**Product:** a 24-port Cat5e patch panel, one rack unit high, unshielded, for 19-inch racks

**Who needs it and why**
- Installers of office and building networks end fixed cables here; patch cords then link them to a switch.
- Panels are often stacked without gaps, so cables must be ended from behind.

**Goals**
- 24 RJ45 ports to IEC 60603-7, latch downward.
- Takes solid wire of 22 to 26 AWG, fitted with an ordinary 110 punch-down tool.
- Cat5e at 100 MHz: near-end crosstalk loss 43 dB, far-end 35.1 dB, return loss 20 dB, each at least.
- Colour order for T568A and T568B shown beside the terminals.
- A damaged port can be replaced on site with a screwdriver and the punch-down tool, while at least two thirds of the ports stay wired.

**Must fit**
- EIA-310 rack: 482.6 mm wide, 43.65 mm high at most; M6 screws on centres of 465.1 x 31.75 mm.
- Everything behind the posts passes a 450 mm opening.
- At most 35 mm deep behind the posts, for shallow wall frames.
- At most 600 g, so one hand can hold it while the other starts the screws.

**Loads**
- 75 N pull on a latched cord.
- 150 N blow from the punch-down tool, at any terminal.
- 50 N rearward pull on any one cable tie point.

**Environment**
- Dry indoor rooms, -10 to 60 °C. Plastics to flame class V0.

**Volume and cost**
- 50,000 panels a year.
- Factory cost of about 30 dollars.

**Maker**
- A connector works that moulds and stamps.
- It has no selective plating line, and no staff for hand soldering or hand wiring.

# The design

**What the brief comes down to**

Each port has eight wires, so the panel has 192 separate paths. Three loads matter: a cord pulled forward, a tool blow forward from behind, and cables pulled rearward. The blow is the largest. At the last terminal it falls 210 mm from the panel's middle, so the near pair of rack screws takes 150 × (232.5 + 210) / 465 = 143 N.

**Layout**

1. **The boards stand parallel to the frame, with jacks in front and terminals behind.** A lying board would turn its terminals up or down, where the next panel in the stack shuts out the tool. Upright, the terminals face the installer. Their tips stand 14.5 + 14 = 28.5 mm behind the posts.

2. **There are four modules of six ports.** Twenty-four separate jacks would need 1.2 million small boards a year, against 200,000. Two modules of twelve would take half the ports out of service for one repair. With six, 18 ports stay wired. All four modules are alike, so one set of moulds serves them, which helps the cost.

3. **Each port is 15.24 mm wide, with terminals in two rows.** Eight terminals at 3.81 mm need 30.48 mm in one row, twice the port's width. Four above and four below fit exactly. The rows lie 13.3 mm above and below the middle, with the jacks' solder joints between them. Modules repeat every 111 mm, and the covers together span 443 mm.

**Carrying the blow and the pulls**

4. **The frame is a folded channel of 1.5 mm HC260LA steel.** For a blow at mid-span the moment is 150 × 465 / 4 = 17,400 N·mm. A flat strip 43.4 x 1.5 mm, even without windows, would see 17,400 / 16.3 = 1,070 MPa. Flanges reaching 15 mm behind the web bring this to about 90 MPa beside a window.
   - The weakest place is the flat neck between flange and ear, 36.8 mm high. Bending there is 143 × 11 / 13.8 = 114 MPa, and with the twist reckoned in the check below it sees 165 MPa. Plain DC01 can be counted on for only 140 MPa, HC260LA for 240 MPa at a slightly higher price. In 1.2 mm sheet the neck would see 165 × (1.5 / 1.2)² = 258 MPa, too much for either.
   - Sheet of 2 mm would add a third to 291 g of steel, and take the panel from 545 to about 640 g.

5. **Struts carry the blow past the jacks.** Seven struts on the jack housing run from board to frame, one on each side of every port. No terminal's centre is more than 5.7 mm from a strut's centre. The middle strut has the smallest seat, since a keying notch in the frame cuts into it. If its upper end takes the whole blow, it bears 150 / (1.8 × 1.2) = 69 MPa, which glass-filled PBT stands. The struts also take the pull of a cord.

6. **Two screws clamp each module.** They enter from behind and form their thread in bosses on the front bezel, so no heads show in front and the bezel needs no fixing of its own. Cover, board, housing, frame and bezel close as one stack. The bosses stop 0.8 mm short of the board over the painted frame; if they touched first, the frame would be left loose.

7. **Cables are tied to the rear cover.** Each end has two prongs with an eye 6 x 2.5 mm. A pull of 50 N at one eye, 5 mm off the screw's line, tips the cover about its seat's far edge and loads the screw with 50 × 11.8 / 6.8 = 87 N. The wires in the terminals carry none of it.

**Contacts**

8. **The jack springs are phosphor bronze strip, 0.45 mm thick, at 1.02 mm pitch.** Tail holes of 0.9 mm in one row would leave 0.12 mm between them. Every second tail is therefore cranked 1.2 mm into a second row. Gold is needed only where the plug wipes. With no selective plating line here, the strip is plated outside on the reel; masking springs one by one would spoil the cost.

9. **The wire terminals are flat forks of 0.4 mm phosphor bronze.** Their 0.32 mm slot is narrower than the thinnest conductor, 0.40 mm, so every gauge spreads the arms. I estimate 15 N on 26 AWG and 39 N on 22 AWG.

10. **The forks are pressed into the board, not soldered.** Jacks and terminals stand on opposite faces, and each one's tails come out on the other's face. A second soldering wave would meet parts already standing there. The jack springs are soldered first, then the forks are pressed in.

11. **The board is to correct the crosstalk.** Two copper layers leave room to couple the pairs against the unbalance that plug and springs bring in.

**Keeping assembly right**

12. **Modules go in one way up.** A lug on the housing fits a notch above the window, and a pin on the cover fits a hole below the board's middle. Turned over, each lands on solid material.

**Making**

- Frame: progressive die, then powder coat. Reliefs at the flange ends reach 3.3 mm in, past the bends. Windows and slots allow for 0.1 mm of coat on each face.
- Bezel and rear cover: moulded in ABS V0, with 0.5° draft on tall walls. The bezel's bosses are cored. The cover is light grey, so that the wires' colours show on it, and is pad-printed after moulding.
- Jack housing: moulded in PBT-GF30 V0. The latch catches are cored from the rear, so no slides are needed.
- Contact holder: PBT-GF30 V0, moulded round eight springs.
- Terminal block: moulded in PC V0, one piece for 24 ways. Its pockets run right through along the mould's pull.
- Springs and forks: progressive dies. Forks stay on a carrier at 3.81 mm, so a row goes in as one comb.
- Board: FR4, 1.6 mm, two layers.
- Bought: eight thread-forming screws, 2.9 x 13 mm, sixteen reopenable cable ties, one for each eye, and the outside plating.

**Assembly**

1. Mould each holder round its springs, and press six into a jack housing.
2. Set the housing on the board, stake its two pegs hot, and wave solder the tails with the fork holes masked.
3. Press a comb of 24 forks into each terminal block and cut off the carrier.
4. Press two blocks into the board from behind, with the struts supported.
5. Test all 48 paths of the module.
6. Put the bezels into the frame from the front, then modules and covers from behind.
7. Drive the screws, and pack the panel with its ties.

**Check against the brief**

- 24 RJ45 ports, latch down: met in number and position. Contact force and plug fit to IEC 60603-7: to be tested.
- 22 to 26 AWG with a 110 tool: to be tested. 22 AWG is expected to set the fork arms by about 0.03 mm, so a thinner wire fitted later is held less firmly.
- Cat5e: missed so far. The tracks from springs to forks, and the coupling that offsets the unbalance of plug and springs, have to be worked out, then measured and trimmed on the first samples.
- Colour order: missed so far. Its place is on the cover, at every port along both long edges, but it waits for the board's tracks, which settle the pin that each terminal serves. Tied cables will partly hide the print, so it must be tried for legibility on a wired sample.
- Repair: met. Ordinary cable ties would call for one more tool, a cutter, so the panel comes with ties that reopen by hand, of V0 plastic and at most 4.8 mm wide. Once these are opened, two screws free six ports, whose cables are then punched down again, and 18 stay wired, where 16 are asked.
- Rack face: met in width, with the coat 482.8 mm, within the standard's ±0.4 mm; the slots are on the given centres. The height isn't assured: 43.6 mm with the coat leaves 0.05 mm for the tolerances of both folds and the coat, so the frame has to be drawn lower by what these need.
- 450 mm opening: met, 443 mm.
- Depth behind the posts: met, 28.5 mm of the 35 mm allowed.
- Mass: met, 545 g against 600 g; the coat and the board's copper, not in that figure, add under 20 g.
- 75 N cord pull: to be tested. Shear in the two catches is 75 / (2 × 2.4 × 2.6) = 6 MPa.
- 150 N blow: to be tested. The rows lie off the middle, so the frame's necks also twist, on top of their 114 MPa. With 143 × 13.3 / 27.6 = 69 MPa of shear they see √(114² + 3 × 69²) = 165 MPa, within HC260LA's 240 MPa.
- 50 N tie pull: to be tested, with the ties that come with the panel. The bar over the eye sees about 23 MPa under a 4.8 mm tie.
- Environment: met in flame class. The moulded plastics and the ties are all V0 grades. A label of plain PET film would have no such rating, so the cover itself takes the print, at the price of a printing step. The range of -10 to 60 °C isn't shown yet: ABS creeps under the screws' clamp, so the bosses must be tested at 60 °C, and moulded in PC if they slacken.
- Cost: not costed; parts, work and tools have to be priced against the 30 dollars. Like modules, one-piece terminal rows, reel plating and pressed forks serve it.

Weak spots that stay open: the jack springs work close to yield on the highest plug blades and press with little more than 1 N on the lowest; if samples take a set or lose force, the arms must be reshaped. A six-way telephone plug overbends the outer two, which need more travel unless the buyer rules such plugs out. The painted frame has no earth stud, and the buyer must say whether his racks call for one. Neither answer is in yet.

The model that follows has neither the board's copper nor the covers' print. Both hold up its release, as do the frame's height, the costing, the weak spots above and the tests still open. It also leaves out the sixteen ties, which are only packed with the panel.

design.py (build123d, millimetres) builds the pieces and their assembly, and ends with product, the parts list, where each made piece names the folder of its shop programs. Its other words: bodies: what moves as one, the first standing still; joins: how the copies of a body hold; flexible: thin and springy; order: each copy with the way it comes from, and how far; stands: false if it is held, hung or bolted down; mounted: what a wall, door or bench holds; set: formed after fitting; yearly: how many are made in a year; spec: the ratings, loads, sizes and flows of such a product; tools: tool points with their payload.

FILE: design.py
"""1U patch panel: 24 Cat5e ports on four six-port modules in a folded steel frame."""
from math import cos, radians, sin, tan

from build123d import *


DRAFT = 0.5  # of the mouldings' tall walls
FIT, SLIP = 0.2, 0.1  # play a side between large pieces, and round small ones

# Frame; rack face to EIA-310, 1U (43.65 high at most, with the coat), slots for M6
PANEL_W, PANEL_H, SHEET, BEND_R = 482.6, 43.4, 1.5, 1
RACK_PITCH, RACK_SLOT = (465.1, 31.75), (11, 7)
FLANGE_L, FLANGE_D, FLANGE_R = 441, 15, 3
EAR_R, RELIEF_W, RELIEF_R = 3, 2, 1.5
RELIEF_D = 3.3  # the relief reaches past the bend
MODULES, MODULE_PITCH, SCREW_PITCH = 4, 111, 97
WINDOW, WINDOW_R = (SCREW_PITCH, 21.4), 1
BOSS_NOTCH, KEY_NOTCH = 6.8, 4  # half rounds in the window's ends and upper edge
COAT = 0.1  # powder on each face

# Board
BOARD, BOARD_T, BOARD_R = (104, 38), 1.6, 0.5
BOARD_BACK = 14.5  # the board's rear face, from the back of the frame
BOARD_FRONT = BOARD_BACK - BOARD_T
SCREW_HOLE, SPRING_HOLE, FORK_HOLE, PEG_HOLE = 3.4, 0.9, 1, 2.6
TAIL_L, TAIL_POINT = 2.8, 0.5  # pointed tails, from the board's near face

# Bezel
BEZEL, BEZEL_T, BEZEL_R, BEZEL_EDGE = (107.5, 26.5), 2, 1, 0.8
COLLAR, COLLAR_H, COLLAR_WALL = (96.2, 20.6), 1.3, 1.6
BOSS_D, PILOT_D, PILOT_FLOOR = (5.8, 6.1), (2.35, 2.1), 0.5  # at the board, at the plate
BOSS_GAP = 0.6  # the bosses stop short of the board, so that the screws always close on the frame

# Jack housing; mouth, latch slots, catch and contact pitch to IEC 60603-7 (RJ45)
PORTS, PORT_PITCH = 6, 15.24
JACK, JACK_H = (90.2, 16.6), 17
MOUTH, MOUTH_TOP = (11.9, 6.8), 4.2
NOSE_SLOT, LATCH_SLOT = (6.3, 1.6), (4.06, 4.2)  # width, depth under the mouth
PINS, PIN_PITCH, CATCH, PLUG_DEPTH = 8, 1.02, 2.4, 8.6
JACK_WALL, BACK_WALL, NOSE_RISE = 1.3, 1.5, 3
COMB_SLOT, COMB_H, COMB_LEAD, COMB_LAND = 0.6, 0.95, 0.35, 0.1  # gabled teeth lead the springs in
PEG_D, PEG_L, PEG_LEAD, PEG_PITCH = 2.4, 5.2, 0.4, 4 * PORT_PITCH  # as moulded
STAKE_D, STAKE_H = 4.6, 1  # the pegs' heads, staked hot behind the board
STRUT = (1.2, 29)  # a strut each side of each port stands on the frame and carries both terminal rows
SLEEVE_D, SLEEVE_BORE = (9, 8.7), (6.4, 6.7)  # round the bosses, from board to frame: they bear the screws' force
END_RIB, END_RIB_PITCH = (7, 1.2), 18.4  # above and below each sleeve, they box the end in as far as the cover's leg
KEY_H = 1.2  # a lug keys the module to the frame, and a pin the cover to the board
MOUTH_FLOOR = MOUTH_TOP - MOUTH[1]
LATCH_FLOOR = MOUTH_FLOOR - LATCH_SLOT[1]
STOP_Z = JACK_H - PLUG_DEPTH

# Jack springs; leg, nose and arm all flex; a knee holds the arm clear of the plug's body, and sets it on the blade at the RJ45's angle
SPRING_W, SPRING_T, SPRING_R, SPRING_POINT = 0.48, 0.45, 0.9, 0.2
LEG_W, SHOULDER_Z, TAPER_L = 0.7, 2.6, 0.6  # leg and nose are wider than tail and arm
LEG_Y, NOSE_Z = 6.7, 13.8
ARM_L, ARM_ANGLE = (1.55, 5.15), (5, 20)  # from nose to knee, and from knee to tip
PRELOAD = 2  # free, the arm stands so many degrees further open
CRANK, CRANK_Z, CRANK_ANGLE = 1.2, 0.7, 40  # staggers the even tails
NOSE_Y = LEG_Y - SPRING_T / 2 - SPRING_R  # centre of the nose's bend
KNEE_ANGLE = ARM_ANGLE[1] - ARM_ANGLE[0]
COMB_FLOOR = (NOSE_Y - SPRING_T * cos(radians(ARM_ANGLE[0])) - SPRING_R * (2 * cos(radians(ARM_ANGLE[0])) - cos(radians(ARM_ANGLE[1])))
              - sum(length * sin(radians(angle)) for length, angle in zip(ARM_L, ARM_ANGLE)))

# Contact holder
HOLDER_W, HOLDER_L, HOLDER_Y, ROOF_Y = 11.7, 15.8, 5.4, 7.3  # its two rails lie against the housing's roof
FOOT, SPRING_WAY = (9.4, 3.6, 3.6), 8.8  # the foot grips the springs, which stand free between the rails
CRUSH_R, CRUSH_BITE, CRUSH_Z = 0.5, 0.1, (2, 14)  # ribs centre the holder and hold it in its slot

# IDC blocks, 110 type, for 22 to 26 AWG solid wire; one block is a whole row
WAYS, WAY_PITCH, ROW_PITCH = 24, 3.81, 26.6
BLOCK_L, BASE_W, BASE_H, LEDGE_W, TEETH_W = 92.8, 6.4, 6, 6, 3.8  # the tool's knife trims the wire on the ledge
TALL_TOOTH, LOW_TOOTH, TIP_W, TIP_CHAMFER = 14, 13.2, 0.9, 0.6
WIRE_FLOOR, THROAT_Z = 8.8, 12.4
WIRE_ROOM, PINCH = (1.1, 2.8), (0.6, 0.68)  # ribs at both faces pinch the insulation: their gap at floor and throat
POCKET, POCKET_H, TIP_POCKET = (2.9, 0.7), 10, (2.5, 0.6)  # forks go in from below, the seating tool from above

# IDC contact; its short arms press 26, 24 and 22 AWG copper with 15, 27 and 39 N
FORK_T, FORK_W, FORK_TIP_W, FORK_TOP, FORK_GAP = 0.4, 2.8, 2.1, 11.2, 0.32
FORK_TAPER_Z = 8  # the arms are full width at their root, and taper from here
VEE_W, VEE_L = 1.2, 1.2  # the V parts the insulation with its sheared edges, which many makers also coin to a bevel
EYE_W, EYE_FROM, EYE_TO = 0.4, 7.2, 8.5  # the relief slot sets the arms' length
BARB_W, BARB_Z, BARB_L = 3.2, 4, 0.8  # barbs bite into the pocket's ends
HEEL_W, HEEL_H = 1.5, 0.6  # the heel stands on the board's pad
NEEDLE_W, NEEDLE_BEAM, NEEDLE_Z = 1.1, 0.35, (0.3, -0.4, -1.2, -1.9)  # press-fit eye to IEC 60352-5: top, belly, foot

# Rear cover
COVER, COVER_H, COVER_WALL, COVER_R = (110, 19.7), 4, 1.6, 0.8
SKIRT, SEAT, SEAT_H = 1.2, (8.4, 13.6), 2  # the screw seats reach under the prongs
LEG_L = BOARD_BACK - COAT - FIT  # the legs stop short of the frame
KEY_PIN_D, KEY_PIN_AT = (1.7, 1.9), (0, -4)
PRONG_L, PRONG_T, PRONG_H, PRONG_GAP, PRONG_LEAD = 10, 3.6, 4.5, 6.4, 1.2
TIE_EYE = (6, 2.5)  # through each prong, for cable ties to 4.8 wide

# Screw, thread-forming, pan head with a cross recess
SCREW_D, SCREW_L, SCREW_POINT = 2.9, 13, 2.3
HEAD_D, HEAD_H, HEAD_R, RECESS = 5.5, 2.4, 1, (3, 0.7, 1.4)


def row(count, pitch):
    """Evenly spaced places about zero."""
    return [(i - (count - 1) / 2) * pitch for i in range(count)]


def mirrored(half):
    """A closed outline from its right half."""
    return [*half, *[(-x, y) for x, y in reversed(half) if x]]


MODULE_X, PORT_X, PIN_X = row(MODULES, MODULE_PITCH), row(PORTS, PORT_PITCH), row(PINS, PIN_PITCH)
WAY_X, ROW_Y = row(WAYS, WAY_PITCH), row(2, ROW_PITCH)
SCREW_X, PEG_X = row(2, SCREW_PITCH), row(2, PEG_PITCH)
TAIL_AT = [(x, LEG_Y + CRANK * (i % 2)) for i, x in enumerate(PIN_X)]
FORK_OUTLINE = mirrored([
    (NEEDLE_BEAM / 2, -TAIL_L), (NEEDLE_BEAM, NEEDLE_Z[3]), (NEEDLE_W / 2, NEEDLE_Z[2]), (NEEDLE_W / 2, NEEDLE_Z[1]),
    (NEEDLE_W / 2 - SLIP, 0), (HEEL_W / 2, 0), (FORK_W / 2, HEEL_H), (FORK_W / 2, BARB_Z - SLIP), (BARB_W / 2, BARB_Z),
    (FORK_W / 2, BARB_Z + BARB_L), (FORK_W / 2, FORK_TAPER_Z), (FORK_TIP_W / 2, FORK_TOP)])
NEEDLE_EYE = mirrored([
    (0, NEEDLE_Z[3]), (NEEDLE_W / 2 - NEEDLE_BEAM, NEEDLE_Z[2]), (NEEDLE_W / 2 - NEEDLE_BEAM, NEEDLE_Z[1]), (0, NEEDLE_Z[0])])
FORK_SLOT = mirrored([
    (FORK_GAP / 2, EYE_TO - EYE_W), (FORK_GAP / 2, FORK_TOP - VEE_L), (VEE_W / 2, FORK_TOP), (VEE_W / 2, FORK_TOP + FORK_T)])
STAND, CORNER = (Align.CENTER, Align.CENTER, Align.MIN), (Align.CENTER, Align.MIN, Align.MIN)


def drafted(width, y0, y1, tip, root, xs=(0,)):
    """Rectangular prisms at xs, true to size at z = tip and widening by the draft toward z = root."""
    grow = 2 * abs(tip - root) * tan(radians(DRAFT))
    with BuildPart() as prisms:
        with BuildSketch(), Locations(*[(x, (y0 + y1) / 2) for x in xs]):
            Rectangle(width + grow, y1 - y0 + grow)
        extrude(amount=abs(tip - root), taper=DRAFT)
    return Pos(0, 0, root) * (prisms.part if tip > root else prisms.part.mirror(Plane.XY))


def centred(width, height, tip, root, xs=(0,)):
    """The same, centred on y = 0."""
    return drafted(width, -height / 2, height / 2, tip, root, xs)


def make_frame():
    """Channel with flat ears; z = 0 is the back of its web, and the flanges point to -z."""
    ear_x, neck_h = FLANGE_L / 2 + RELIEF_W, PANEL_H - 2 * RELIEF_D + RELIEF_W
    with BuildPart() as frame:
        with BuildSketch(Plane.YZ), Locations((0, -FLANGE_D)):
            RectangleRounded(PANEL_H, 2 * (FLANGE_D + SHEET), BEND_R + SHEET)
            RectangleRounded(PANEL_H - 2 * SHEET, 2 * FLANGE_D, BEND_R, mode=Mode.SUBTRACT)
        extrude(amount=FLANGE_L / 2, both=True)
        split(bisect_by=Plane.XY.offset(-FLANGE_D))
        fillet(frame.edges().filter_by(Axis.Y).group_by(Axis.Z)[0], FLANGE_R)
        with BuildSketch() as ears:
            with Locations(((ear_x + PANEL_W / 2) / 2, 0)):
                Rectangle(PANEL_W / 2 - ear_x, PANEL_H)
            fillet(ears.vertices().group_by(Axis.X)[-1], EAR_R)
            fillet(ears.vertices().group_by(Axis.X)[0], RELIEF_R)
            with Locations((ear_x - RELIEF_W / 2, 0)):
                Rectangle(RELIEF_W, neck_h)
                with GridLocations(0, neck_h, 1, 2):
                    Circle(RELIEF_W / 2, mode=Mode.SUBTRACT)
            mirror(about=Plane.YZ)
        extrude(amount=SHEET)
        with BuildSketch():
            with GridLocations(*RACK_PITCH, 2, 2):
                SlotOverall(*RACK_SLOT)
            with GridLocations(MODULE_PITCH, 0, MODULES, 1):
                RectangleRounded(*WINDOW, WINDOW_R)
                with GridLocations(SCREW_PITCH, 0, 2, 1):
                    Circle(BOSS_NOTCH / 2)
                with Locations((0, WINDOW[1] / 2)):
                    Circle(KEY_NOTCH / 2)
        extrude(amount=SHEET, mode=Mode.SUBTRACT)
    return frame.part


def bezel_opening():
    """The way for the jack housing through plate and collar."""
    return centred(JACK[0] + 2 * FIT, JACK[1] + 2 * FIT, BEZEL_T, -COLLAR_H)


def make_bezel():
    """Face plate with a collar for the window and two screw bosses; z = 0 lies on the frame's face."""
    boss_l = SHEET + BOARD_FRONT - BOSS_GAP
    with BuildPart() as bezel:
        with BuildSketch():
            RectangleRounded(*BEZEL, BEZEL_R)
        extrude(amount=BEZEL_T, taper=DRAFT)
        chamfer(bezel.edges().group_by(Axis.Z)[-1], BEZEL_EDGE)
        with BuildSketch():
            RectangleRounded(*COLLAR, WINDOW_R)
        extrude(amount=-COLLAR_H, taper=DRAFT)
        add(centred(COLLAR[0] - 2 * COLLAR_WALL, COLLAR[1] - 2 * COLLAR_WALL, 0, -COLLAR_H), mode=Mode.SUBTRACT)
        with Locations(*[(x, 0, -boss_l) for x in SCREW_X]):
            Cone(BOSS_D[0] / 2, BOSS_D[1] / 2, boss_l, align=STAND)
            Cone(PILOT_D[0] / 2, PILOT_D[1] / 2, boss_l - PILOT_FLOOR, align=STAND, mode=Mode.SUBTRACT)
        add(bezel_opening(), mode=Mode.SUBTRACT)
    return bezel.part


def plug_rooms():
    """What the jack housing has hollow from the front: the six keyed mouths."""
    with BuildPart() as rooms:
        add(drafted(MOUTH[0], MOUTH_FLOOR, MOUTH_TOP, STOP_Z, JACK_H, PORT_X))
        for width, depth in (NOSE_SLOT, LATCH_SLOT):
            add(drafted(width, MOUTH_FLOOR - depth, 0, JACK_H - CATCH, JACK_H, PORT_X))
    return rooms.part


def rear_rooms():
    """What the jack housing has hollow from the board's side."""
    comb_top, slot_l = COMB_FLOOR + COMB_H + COMB_LEAD, HOLDER_L + FIT
    with BuildPart() as port:
        add(drafted(MOUTH[0], MOUTH_FLOOR, MOUTH_TOP, STOP_Z - BACK_WALL, 0))  # behind the plug's stop
        add(drafted(NOSE_SLOT[0], LATCH_FLOOR, MOUTH_FLOOR + NOSE_RISE, JACK_H - CATCH, 0))  # latch chamber, up to the catches
        add(drafted(SPRING_WAY, comb_top, HOLDER_Y, slot_l, 0))  # the springs' way into the mouth
        add(drafted(HOLDER_W + 2 * SLIP, HOLDER_Y - SLIP, ROOF_Y, slot_l, 0))  # the holder's slot
        add(drafted(FOOT[0] + 2 * SLIP, LEG_Y, HOLDER_Y + FOOT[1], FOOT[2] + SLIP, 0))  # the notch for its foot
        with BuildSketch(Plane.XY.offset(STOP_Z)), Locations(*[(x, COMB_FLOOR) for x in PIN_X]):  # comb
            Polygon(*mirrored([(COMB_SLOT / 2, 0), (COMB_SLOT / 2, COMB_H), ((PIN_PITCH - COMB_LAND) / 2, COMB_H + COMB_LEAD)]), align=None)
        extrude(amount=-BACK_WALL)
    with BuildPart() as rooms:
        with GridLocations(PORT_PITCH, 0, PORTS, 1):
            add(port.part)
        near, end = NOSE_SLOT[0] / 2 + JACK_WALL, JACK[0] / 2 + SLIP - PORT_X[-1]  # pockets keep the walls even beside the latch chambers
        for width, xs in ((PORT_PITCH - 2 * near, row(PORTS - 1, PORT_PITCH)), (end - near, row(2, 2 * PORT_X[-1] + near + end))):
            add(drafted(width, LATCH_FLOOR, MOUTH_FLOOR - JACK_WALL, JACK_H - BACK_WALL, 0, xs))
    return rooms.part


def make_jack_housing(staked=True):
    """Six RJ45 jacks in one moulding; z = 0 stands on the board."""
    peg_l = BOARD_T + STAKE_H if staked else PEG_L
    with BuildPart() as housing:
        add(centred(*JACK, JACK_H, 0))
        add(centred(*STRUT, BOARD_FRONT, 0, row(PORTS + 1, PORT_PITCH)))
        for y in row(2, END_RIB_PITCH):
            add(drafted(END_RIB[0], y - END_RIB[1] / 2, y + END_RIB[1] / 2, BOARD_FRONT, 0, row(2, PORTS * PORT_PITCH + END_RIB[0])))
        add(drafted(STRUT[0] - FIT, WINDOW[1] / 2, WINDOW[1] / 2 + KEY_H, BOARD_FRONT + KEY_H, BOARD_FRONT))  # key lug
        with GridLocations(SCREW_PITCH, 0, 2, 1):
            Cone(SLEEVE_D[0] / 2, SLEEVE_D[1] / 2, BOARD_FRONT, align=STAND)
            Cone(SLEEVE_BORE[0] / 2, SLEEVE_BORE[1] / 2, BOARD_FRONT, align=STAND, mode=Mode.SUBTRACT)
        with Locations(*[(x, 0, -peg_l) for x in PEG_X]):
            Cylinder(PEG_D / 2, peg_l, align=STAND)
            if staked:
                Cylinder(STAKE_D / 2, STAKE_H, align=STAND)
        chamfer(housing.edges().group_by(Axis.Z)[0], PEG_LEAD)
        add(plug_rooms(), mode=Mode.SUBTRACT)
        add(rear_rooms(), mode=Mode.SUBTRACT)
    return housing.part


def port_springs():
    """The eight springs of one port, in place."""
    kinds = make_straight_spring(), make_cranked_spring()
    return [Pos(x, 0) * kinds[i % 2] for i, x in enumerate(PIN_X)]


def make_contact_holder():
    """A foot moulded round eight springs, with two rails that are pressed into the housing's slot."""
    with BuildPart() as holder:
        add(drafted(HOLDER_W, HOLDER_Y, ROOF_Y, HOLDER_L, 0))
        with Locations((0, 0, FOOT[2])):
            Box(SPRING_WAY, JACK[1], HOLDER_L, align=STAND, mode=Mode.SUBTRACT)
        with Locations((0, HOLDER_Y, 0)):
            Box(*FOOT, align=CORNER)
        with BuildSketch(Plane.XZ.offset(-ROOF_Y)):
            with Locations(*[(HOLDER_W / 2 + (HOLDER_L - z) * tan(radians(DRAFT)) + SLIP + CRUSH_BITE - CRUSH_R, z) for z in CRUSH_Z]):
                Circle(CRUSH_R)
            mirror(about=Plane.YZ)
        extrude(amount=ROOF_Y - HOLDER_Y)
        add(port_springs(), mode=Mode.SUBTRACT)
    return holder.part


def spring_leg(crank):
    """Middle line of a jack spring as (y, z) before rounding, from the tail over the crank to the nose."""
    jog = [(LEG_Y + crank, CRANK_Z), (LEG_Y, CRANK_Z + crank / tan(radians(CRANK_ANGLE)))] if crank else []
    return [(LEG_Y + crank, -TAIL_L), *jog, (LEG_Y, NOSE_Z)]


def jack_spring(crank):
    """Strip from the solder tail, up through the holder, round the nose and back over the knee to the comb."""
    r, corners, side = SPRING_R + SPRING_T / 2, spring_leg(crank), SPRING_W / 2
    with BuildPart() as spring:
        with BuildLine(Plane.YZ):
            if crank:
                FilletPolyline(*corners, radius=r)
            else:
                Line(*corners)
            nose = JernArc((LEG_Y, NOSE_Z), (0, 1), r, 180 - ARM_ANGLE[0])
            arm = Line(nose @ 1, nose @ 1 + (nose % 1) * ARM_L[0])
            knee = JernArc(arm @ 1, arm % 1, r, -KNEE_ANGLE)
            Line(knee @ 1, knee @ 1 + (knee % 1) * ARM_L[1])
        with BuildSketch(Plane.XY.offset(-TAIL_L)), Locations((0, LEG_Y + crank)):
            Rectangle(LEG_W, SPRING_T)
        sweep()
        with BuildSketch(Plane.XZ):  # narrow, pointed tail
            Polygon((SPRING_POINT / 2, -TAIL_L), (LEG_W, -TAIL_L), (LEG_W, SHOULDER_Z + TAPER_L), (LEG_W / 2, SHOULDER_Z + TAPER_L),
                    (side, SHOULDER_Z), (side, TAIL_POINT - TAIL_L), align=None)
            mirror(about=Plane.YZ)
        extrude(amount=-JACK[1], mode=Mode.SUBTRACT)
        with BuildSketch(Pos(0, NOSE_Y, NOSE_Z) * Rot(X=90 - ARM_ANGLE[0])):  # narrow arm, for the plug's slots
            Polygon((LEG_W / 2, 0), (side, -TAPER_L), (side, -NOSE_Z), (LEG_W, -NOSE_Z), (LEG_W, 0), align=None)
            mirror(about=Plane.YZ)
        extrude(amount=NOSE_Y, mode=Mode.SUBTRACT)
    return spring.part


def make_straight_spring():
    """Contact of pins 1, 3, 5 and 7."""
    return jack_spring(0)


def make_cranked_spring():
    """Contact of pins 2, 4, 6 and 8, with its tail in the second row."""
    return jack_spring(CRANK)


def make_board():
    """The underside, z = 0, carries the IDC blocks and the top the jacks."""
    holes = {SCREW_HOLE: [(x, 0) for x in SCREW_X], PEG_HOLE: [*[(x, 0) for x in PEG_X], KEY_PIN_AT],
             SPRING_HOLE: [(port + x, y) for port in PORT_X for x, y in TAIL_AT],
             FORK_HOLE: [(x, y) for y in ROW_Y for x in WAY_X]}
    with BuildPart() as board:
        with BuildSketch():
            RectangleRounded(*BOARD, BOARD_R)
            for d, places in holes.items():
                with Locations(*places):
                    Circle(d / 2, mode=Mode.SUBTRACT)
        extrude(amount=BOARD_T)
    return board.part


def fork_pockets():
    """The forks' pockets run right through the IDC block, and narrow toward its teeth."""
    return centred(*POCKET, POCKET_H, 0, WAY_X) + centred(*TIP_POCKET, TALL_TOOTH, POCKET_H, WAY_X)

def make_idc_block():
    """A row of ways; a tall pointed tooth parts the wires of each pair. z = 0 stands on the board."""
    side, half, throat = TEETH_W / 2, WAY_PITCH / 2, PINCH[1] / 2
    way = [(-PINCH[0] / 2, WIRE_FLOOR), (PINCH[0] / 2, WIRE_FLOOR), (throat, THROAT_Z), (half - TIP_W / 2, TALL_TOOTH),
           (-WAY_PITCH, TALL_TOOTH), (-WAY_PITCH, LOW_TOOTH), (-throat - TIP_CHAMFER, LOW_TOOTH), (-throat, THROAT_Z)]
    with BuildPart() as block:
        with BuildSketch():
            Rectangle(BLOCK_L, BASE_W)
        extrude(amount=TALL_TOOTH, taper=DRAFT)
        with BuildSketch(Plane.YZ):  # the steps from base to ledge, and from ledge to teeth
            Polygon((LEDGE_W / 2, BASE_H), (BASE_W, BASE_H), (BASE_W, TALL_TOOTH), (side - TIP_CHAMFER, TALL_TOOTH),
                    (side - SLIP / 2, THROAT_Z), (side, WIRE_FLOOR), (LEDGE_W / 2 - SLIP / 2, WIRE_FLOOR), align=None)
            mirror(about=Plane.YZ)
        extrude(amount=BLOCK_L, both=True, mode=Mode.SUBTRACT)
        with BuildSketch(Plane.XZ):
            with Locations(*[(x, 0) for x in WAY_X[0::2]]):
                Polygon(*way, align=None)
            mirror(about=Plane.YZ)
        extrude(amount=BASE_W, both=True, mode=Mode.SUBTRACT)
        add(centred(*WIRE_ROOM, WIRE_FLOOR, TALL_TOOTH, WAY_X), mode=Mode.SUBTRACT)
        add(fork_pockets(), mode=Mode.SUBTRACT)
    return block.part


def make_idc_contact():
    """Flat fork whose V slices the insulation, on a press-fit tail; y = 0 is the board's face."""
    with BuildPart() as fork:
        with BuildSketch():
            Polygon(*FORK_OUTLINE, align=None)
            Polygon(*FORK_SLOT, align=None, mode=Mode.SUBTRACT)
            Polygon(*NEEDLE_EYE, align=None, mode=Mode.SUBTRACT)
            with Locations((0, (EYE_FROM + EYE_TO) / 2)):
                SlotOverall(EYE_TO - EYE_FROM, EYE_W, rotation=90, mode=Mode.SUBTRACT)
        extrude(amount=FORK_T / 2, both=True)
    return fork.part

def cover_hollow():
    """The room between the cover's legs, under its plate round the screw seats, and up into each prong's eye."""
    ceiling, inner_l, window_w = COVER_H - COVER_WALL, COVER[0] - 2 * COVER_WALL, PRONG_T + 2 * FIT
    with BuildPart() as hollow:
        add(centred(inner_l, COVER[1] + 2 * COVER_WALL, ceiling, -BOARD_BACK))
        split(bisect_by=Plane.XY.offset(FIT), keep=Keep.BOTTOM)  # only the screw seats bear on the board
        add(centred(inner_l, COVER[1] - 2 * SKIRT, ceiling, 0))
        fillet(hollow.edges().group_by(Axis.Z)[-1], SKIRT / 3)
        add(centred(*SEAT, 0, ceiling, SCREW_X), mode=Mode.SUBTRACT)
        for y in row(2, PRONG_GAP + PRONG_T):
            add(drafted(TIE_EYE[0], y - window_w / 2, y + window_w / 2, COVER_H + TIE_EYE[1], 0, SCREW_X))
    return hollow.part


def make_rear_cover():
    """Bridge over the solder joints, with a leg and two eyed tie prongs at each end; z = 0 lies on the board."""
    with BuildPart() as cover:
        with BuildSketch(Plane.XY.offset(-LEG_L)):
            Rectangle(*COVER)
        extrude(amount=LEG_L + COVER_H, taper=DRAFT)
        fillet(cover.edges().group_by(Axis.Z)[-1], COVER_R)
        for y in (PRONG_GAP / 2, -PRONG_GAP / 2 - PRONG_T):
            add(drafted(PRONG_L, y, y + PRONG_T, COVER_H + PRONG_H, COVER_H, SCREW_X))
        tips = cover.edges().group_by(Axis.Z)[-1].filter_by(Axis.X).group_by(Axis.Y)
        chamfer(tips[0] + tips[-1], PRONG_LEAD)
        add(cover_hollow(), mode=Mode.SUBTRACT)
        with Locations(*[(x, 0, SEAT_H) for x in SCREW_X]):  # wells for the screws' heads
            Box(TIE_EYE[0], PRONG_GAP - FIT, COVER_H, align=STAND, mode=Mode.SUBTRACT)
            Hole(SCREW_HOLE / 2, SEAT_H)
        with Locations((*KEY_PIN_AT, -KEY_H)):
            Cone(KEY_PIN_D[0] / 2, KEY_PIN_D[1] / 2, KEY_H + COVER_H - COVER_WALL, align=STAND)
    return cover.part


def make_screw():
    with BuildPart() as screw:
        Cylinder(HEAD_D / 2, HEAD_H, align=STAND)
        fillet(screw.edges().group_by(Axis.Z)[-1], HEAD_R)
        with Locations((0, 0, -SCREW_L)):
            Cone(SCREW_D / 10, SCREW_D / 2, SCREW_POINT, align=STAND)
        with Locations((0, 0, SCREW_POINT - SCREW_L)):
            Cylinder(SCREW_D / 2, SCREW_L - SCREW_POINT, align=STAND)
        with Locations((0, 0, HEAD_H - RECESS[2])), PolarLocations(0, 2, angular_range=180):
            Box(*RECESS, align=STAND, mode=Mode.SUBTRACT)
    return screw.part


def facing_front(x, y):
    """A place on the panel's middle line, with z toward the patch cords and y up."""
    return Plane((x, y, PANEL_H / 2), x_dir=(-1, 0, 0), z_dir=(0, 1, 0)).location


if __name__ == "__main__":
    frame, bezel, housing, holder, board = make_frame(), make_bezel(), make_jack_housing(), make_contact_holder(), make_board()
    straight, cranked, block, fork = make_straight_spring(), make_cranked_spring(), make_idc_block(), make_idc_contact()
    cover, screw = make_rear_cover(), make_screw()
    fronts = [facing_front(x, -BOARD_FRONT) for x in MODULE_X]
    backs = [facing_front(x, -BOARD_BACK) * Rot(Y=180) for x in MODULE_X]
    ports = [front * Pos(x, 0) for front in fronts for x in PORT_X]
    blocks = [back * Pos(0, y) for back in backs for y in ROW_Y]
    assembly = Compound(children=[
        facing_front(0, 0) * frame,  # Frame-1
        *[facing_front(x, SHEET) * bezel for x in MODULE_X],  # Bezel
        *[facing_front(x, -BOARD_BACK) * board for x in MODULE_X],  # Board
        *[front * housing for front in fronts],  # Jack housing
        *[port * holder for port in ports],  # Contact holder
        *[port * Pos(x, 0) * straight for port in ports for x in PIN_X[0::2]],  # Straight contact spring
        *[port * Pos(x, 0) * cranked for port in ports for x in PIN_X[1::2]],  # Cranked contact spring
        *[place * block for place in blocks],  # IDC block
        *[place * Pos(x, 0) * Rot(X=90) * fork for place in blocks for x in WAY_X],  # IDC contact
        *[back * cover for back in backs],  # Rear cover
        *[back * Pos(x, 0, SEAT_H) * screw for back in backs for x in SCREW_X],  # Screw
    ])


def copies(piece, count, lot=0):
    """Names of the copies in one of several equal lots."""
    return [f"{piece}-{lot * count + i + 1}" for i in range(count)]


def springs(port):
    return copies("Straight contact spring", PINS // 2, port) + copies("Cranked contact spring", PINS // 2, port)


def forks(block):
    return copies("IDC contact", WAYS, block)


FRONT, REAR = [0, 1, 0], [0, -1, 0]
MODULE_BLOCKS = len(ROW_Y)
ALL_MODULES, ALL_PORTS, ALL_BLOCKS = range(MODULES), range(MODULES * PORTS), range(MODULES * MODULE_BLOCKS)

product = {
    "name": "1U 24-port Cat5e patch panel",
    "yearly": 50000,
    "pieces": {
        "Frame": {"folder": "frame", "material": "steel HC260LA", "finish": "#cbcdcb paint"},
        "Bezel": {"folder": "bezel", "material": "ABS V0", "finish": "#303032 plastic"},
        "Board": {"folder": "board", "material": "FR4", "finish": "#d4b32a plastic"},
        "Jack housing": {"folder": "jack_housing", "material": "PBT-GF30 V0", "finish": "#303032 plastic", "set": True},
        "Contact holder": {"folder": "contact_holder", "material": "PBT-GF30 V0", "finish": "#303032 plastic"},
        "Straight contact spring": {"folder": "straight_spring", "material": "phosphor bronze", "finish": "gold", "flexible": True},
        "Cranked contact spring": {"folder": "cranked_spring", "material": "phosphor bronze", "finish": "gold", "flexible": True},
        "IDC block": {"folder": "idc_block", "material": "PC V0", "finish": "white plastic"},
        "IDC contact": {"folder": "idc_contact", "material": "phosphor bronze", "finish": "tin"},
        "Rear cover": {"folder": "rear_cover", "material": "ABS V0", "finish": "#dcdcdc plastic"},
        "Screw": {"bought": f"TAPPING {SCREW_D}x{SCREW_L}", "finish": "zinc steel"},
    },
    "bodies": {"panel": ["Frame-1"]},
    "joins": [  # the springs' tails are soft soldered, the forks' pressed into plated holes; the forks' barbs bite into the blocks
        *[[f"Contact holder-{p + 1}", spring, "overmould"] for p in ALL_PORTS for spring in springs(p)],
        *[[f"Contact holder-{p + 1}", f"Jack housing-{p // PORTS + 1}", "press"] for p in ALL_PORTS],
        *[[spring, f"Board-{p // PORTS + 1}", "solder"] for p in ALL_PORTS for spring in springs(p)],
        *[[fork, f"Board-{b // MODULE_BLOCKS + 1}", "press"] for b in ALL_BLOCKS for fork in forks(b)],
        *[[fork, f"IDC block-{b + 1}", "press"] for b in ALL_BLOCKS for fork in forks(b)],
        *[[f"Jack housing-{m + 1}", f"Board-{m + 1}", "stake"] for m in ALL_MODULES],
    ],
    "order": [
        *[{"group": f"insert-{p + 1}", "steps": [  # the holder is moulded round the springs
            {"put": springs(p)}, {"put": [f"Contact holder-{p + 1}"], "from": REAR, "travel": 20}]} for p in ALL_PORTS],
        *[{"group": f"terminal-{b + 1}", "steps": [
            {"put": [f"IDC block-{b + 1}"]}, {"put": forks(b), "from": FRONT, "travel": 15}]} for b in ALL_BLOCKS],
        *[{"group": f"jack-{m + 1}", "steps": [
            {"put": [f"Jack housing-{m + 1}"]}, {"put": copies("@insert", PORTS, m), "from": REAR, "travel": 20}]} for m in ALL_MODULES],
        *[{"group": f"module-{m + 1}", "steps": [
            {"put": [f"Board-{m + 1}"]}, {"put": [f"@jack-{m + 1}"], "from": FRONT, "travel": 8},
            *[{"put": [terminal], "from": REAR, "travel": 5} for terminal in copies("@terminal", MODULE_BLOCKS, m)]]} for m in ALL_MODULES],
        {"put": ["Frame-1"]},
        {"put": copies("Bezel", MODULES), "from": FRONT, "travel": 20},
        {"put": copies("@module", MODULES), "from": REAR, "travel": 22},
        {"put": copies("Rear cover", MODULES), "from": REAR, "travel": 32},
        {"put": copies("Screw", 2 * MODULES), "from": REAR, "travel": 22},  # driven in, forming their threads
    ],
    "stands": False,
    "mounted": ["Frame-1"],
    "spec": {
        "size": [PANEL_W, None, PANEL_H],
        "grams": 545,
        "mates": [["Frame-1", "rack 19 1U"], ["Jack housing-1", "RJ45 jack"]],
        "swap": {"pull": FRONT, "grip": "Frame-1", "tools": True},  # after the rack's four screws and the cables are taken off
        "amps": {"Straight contact spring-1": 0.3, "Cranked contact spring-1": 0.3, "IDC contact-1": 0.3},  # power over Ethernet
        "loads": [  # a pull on a latched cord, the punch-down tool at a row's end, and cables tied to one prong's eye
            {"on": "Jack housing-2", "newtons": 75, "way": FRONT,
             "at": [MODULE_X[1] + PORT_X[2], JACK_H - CATCH - BOARD_FRONT, PANEL_H / 2 + LATCH_FLOOR]},
            {"on": "IDC block-4", "newtons": 150, "way": FRONT,
             "at": [MODULE_X[1] + WAY_X[-1], -BOARD_BACK - WIRE_FLOOR, PANEL_H / 2 + ROW_Y[1]]},
            {"on": "Rear cover-2", "newtons": 50, "way": REAR,
             "at": [MODULE_X[1] + SCREW_X[1], -BOARD_BACK - COVER_H - TIE_EYE[1], (PANEL_H + PRONG_GAP + PRONG_T) / 2]}],
    },
}
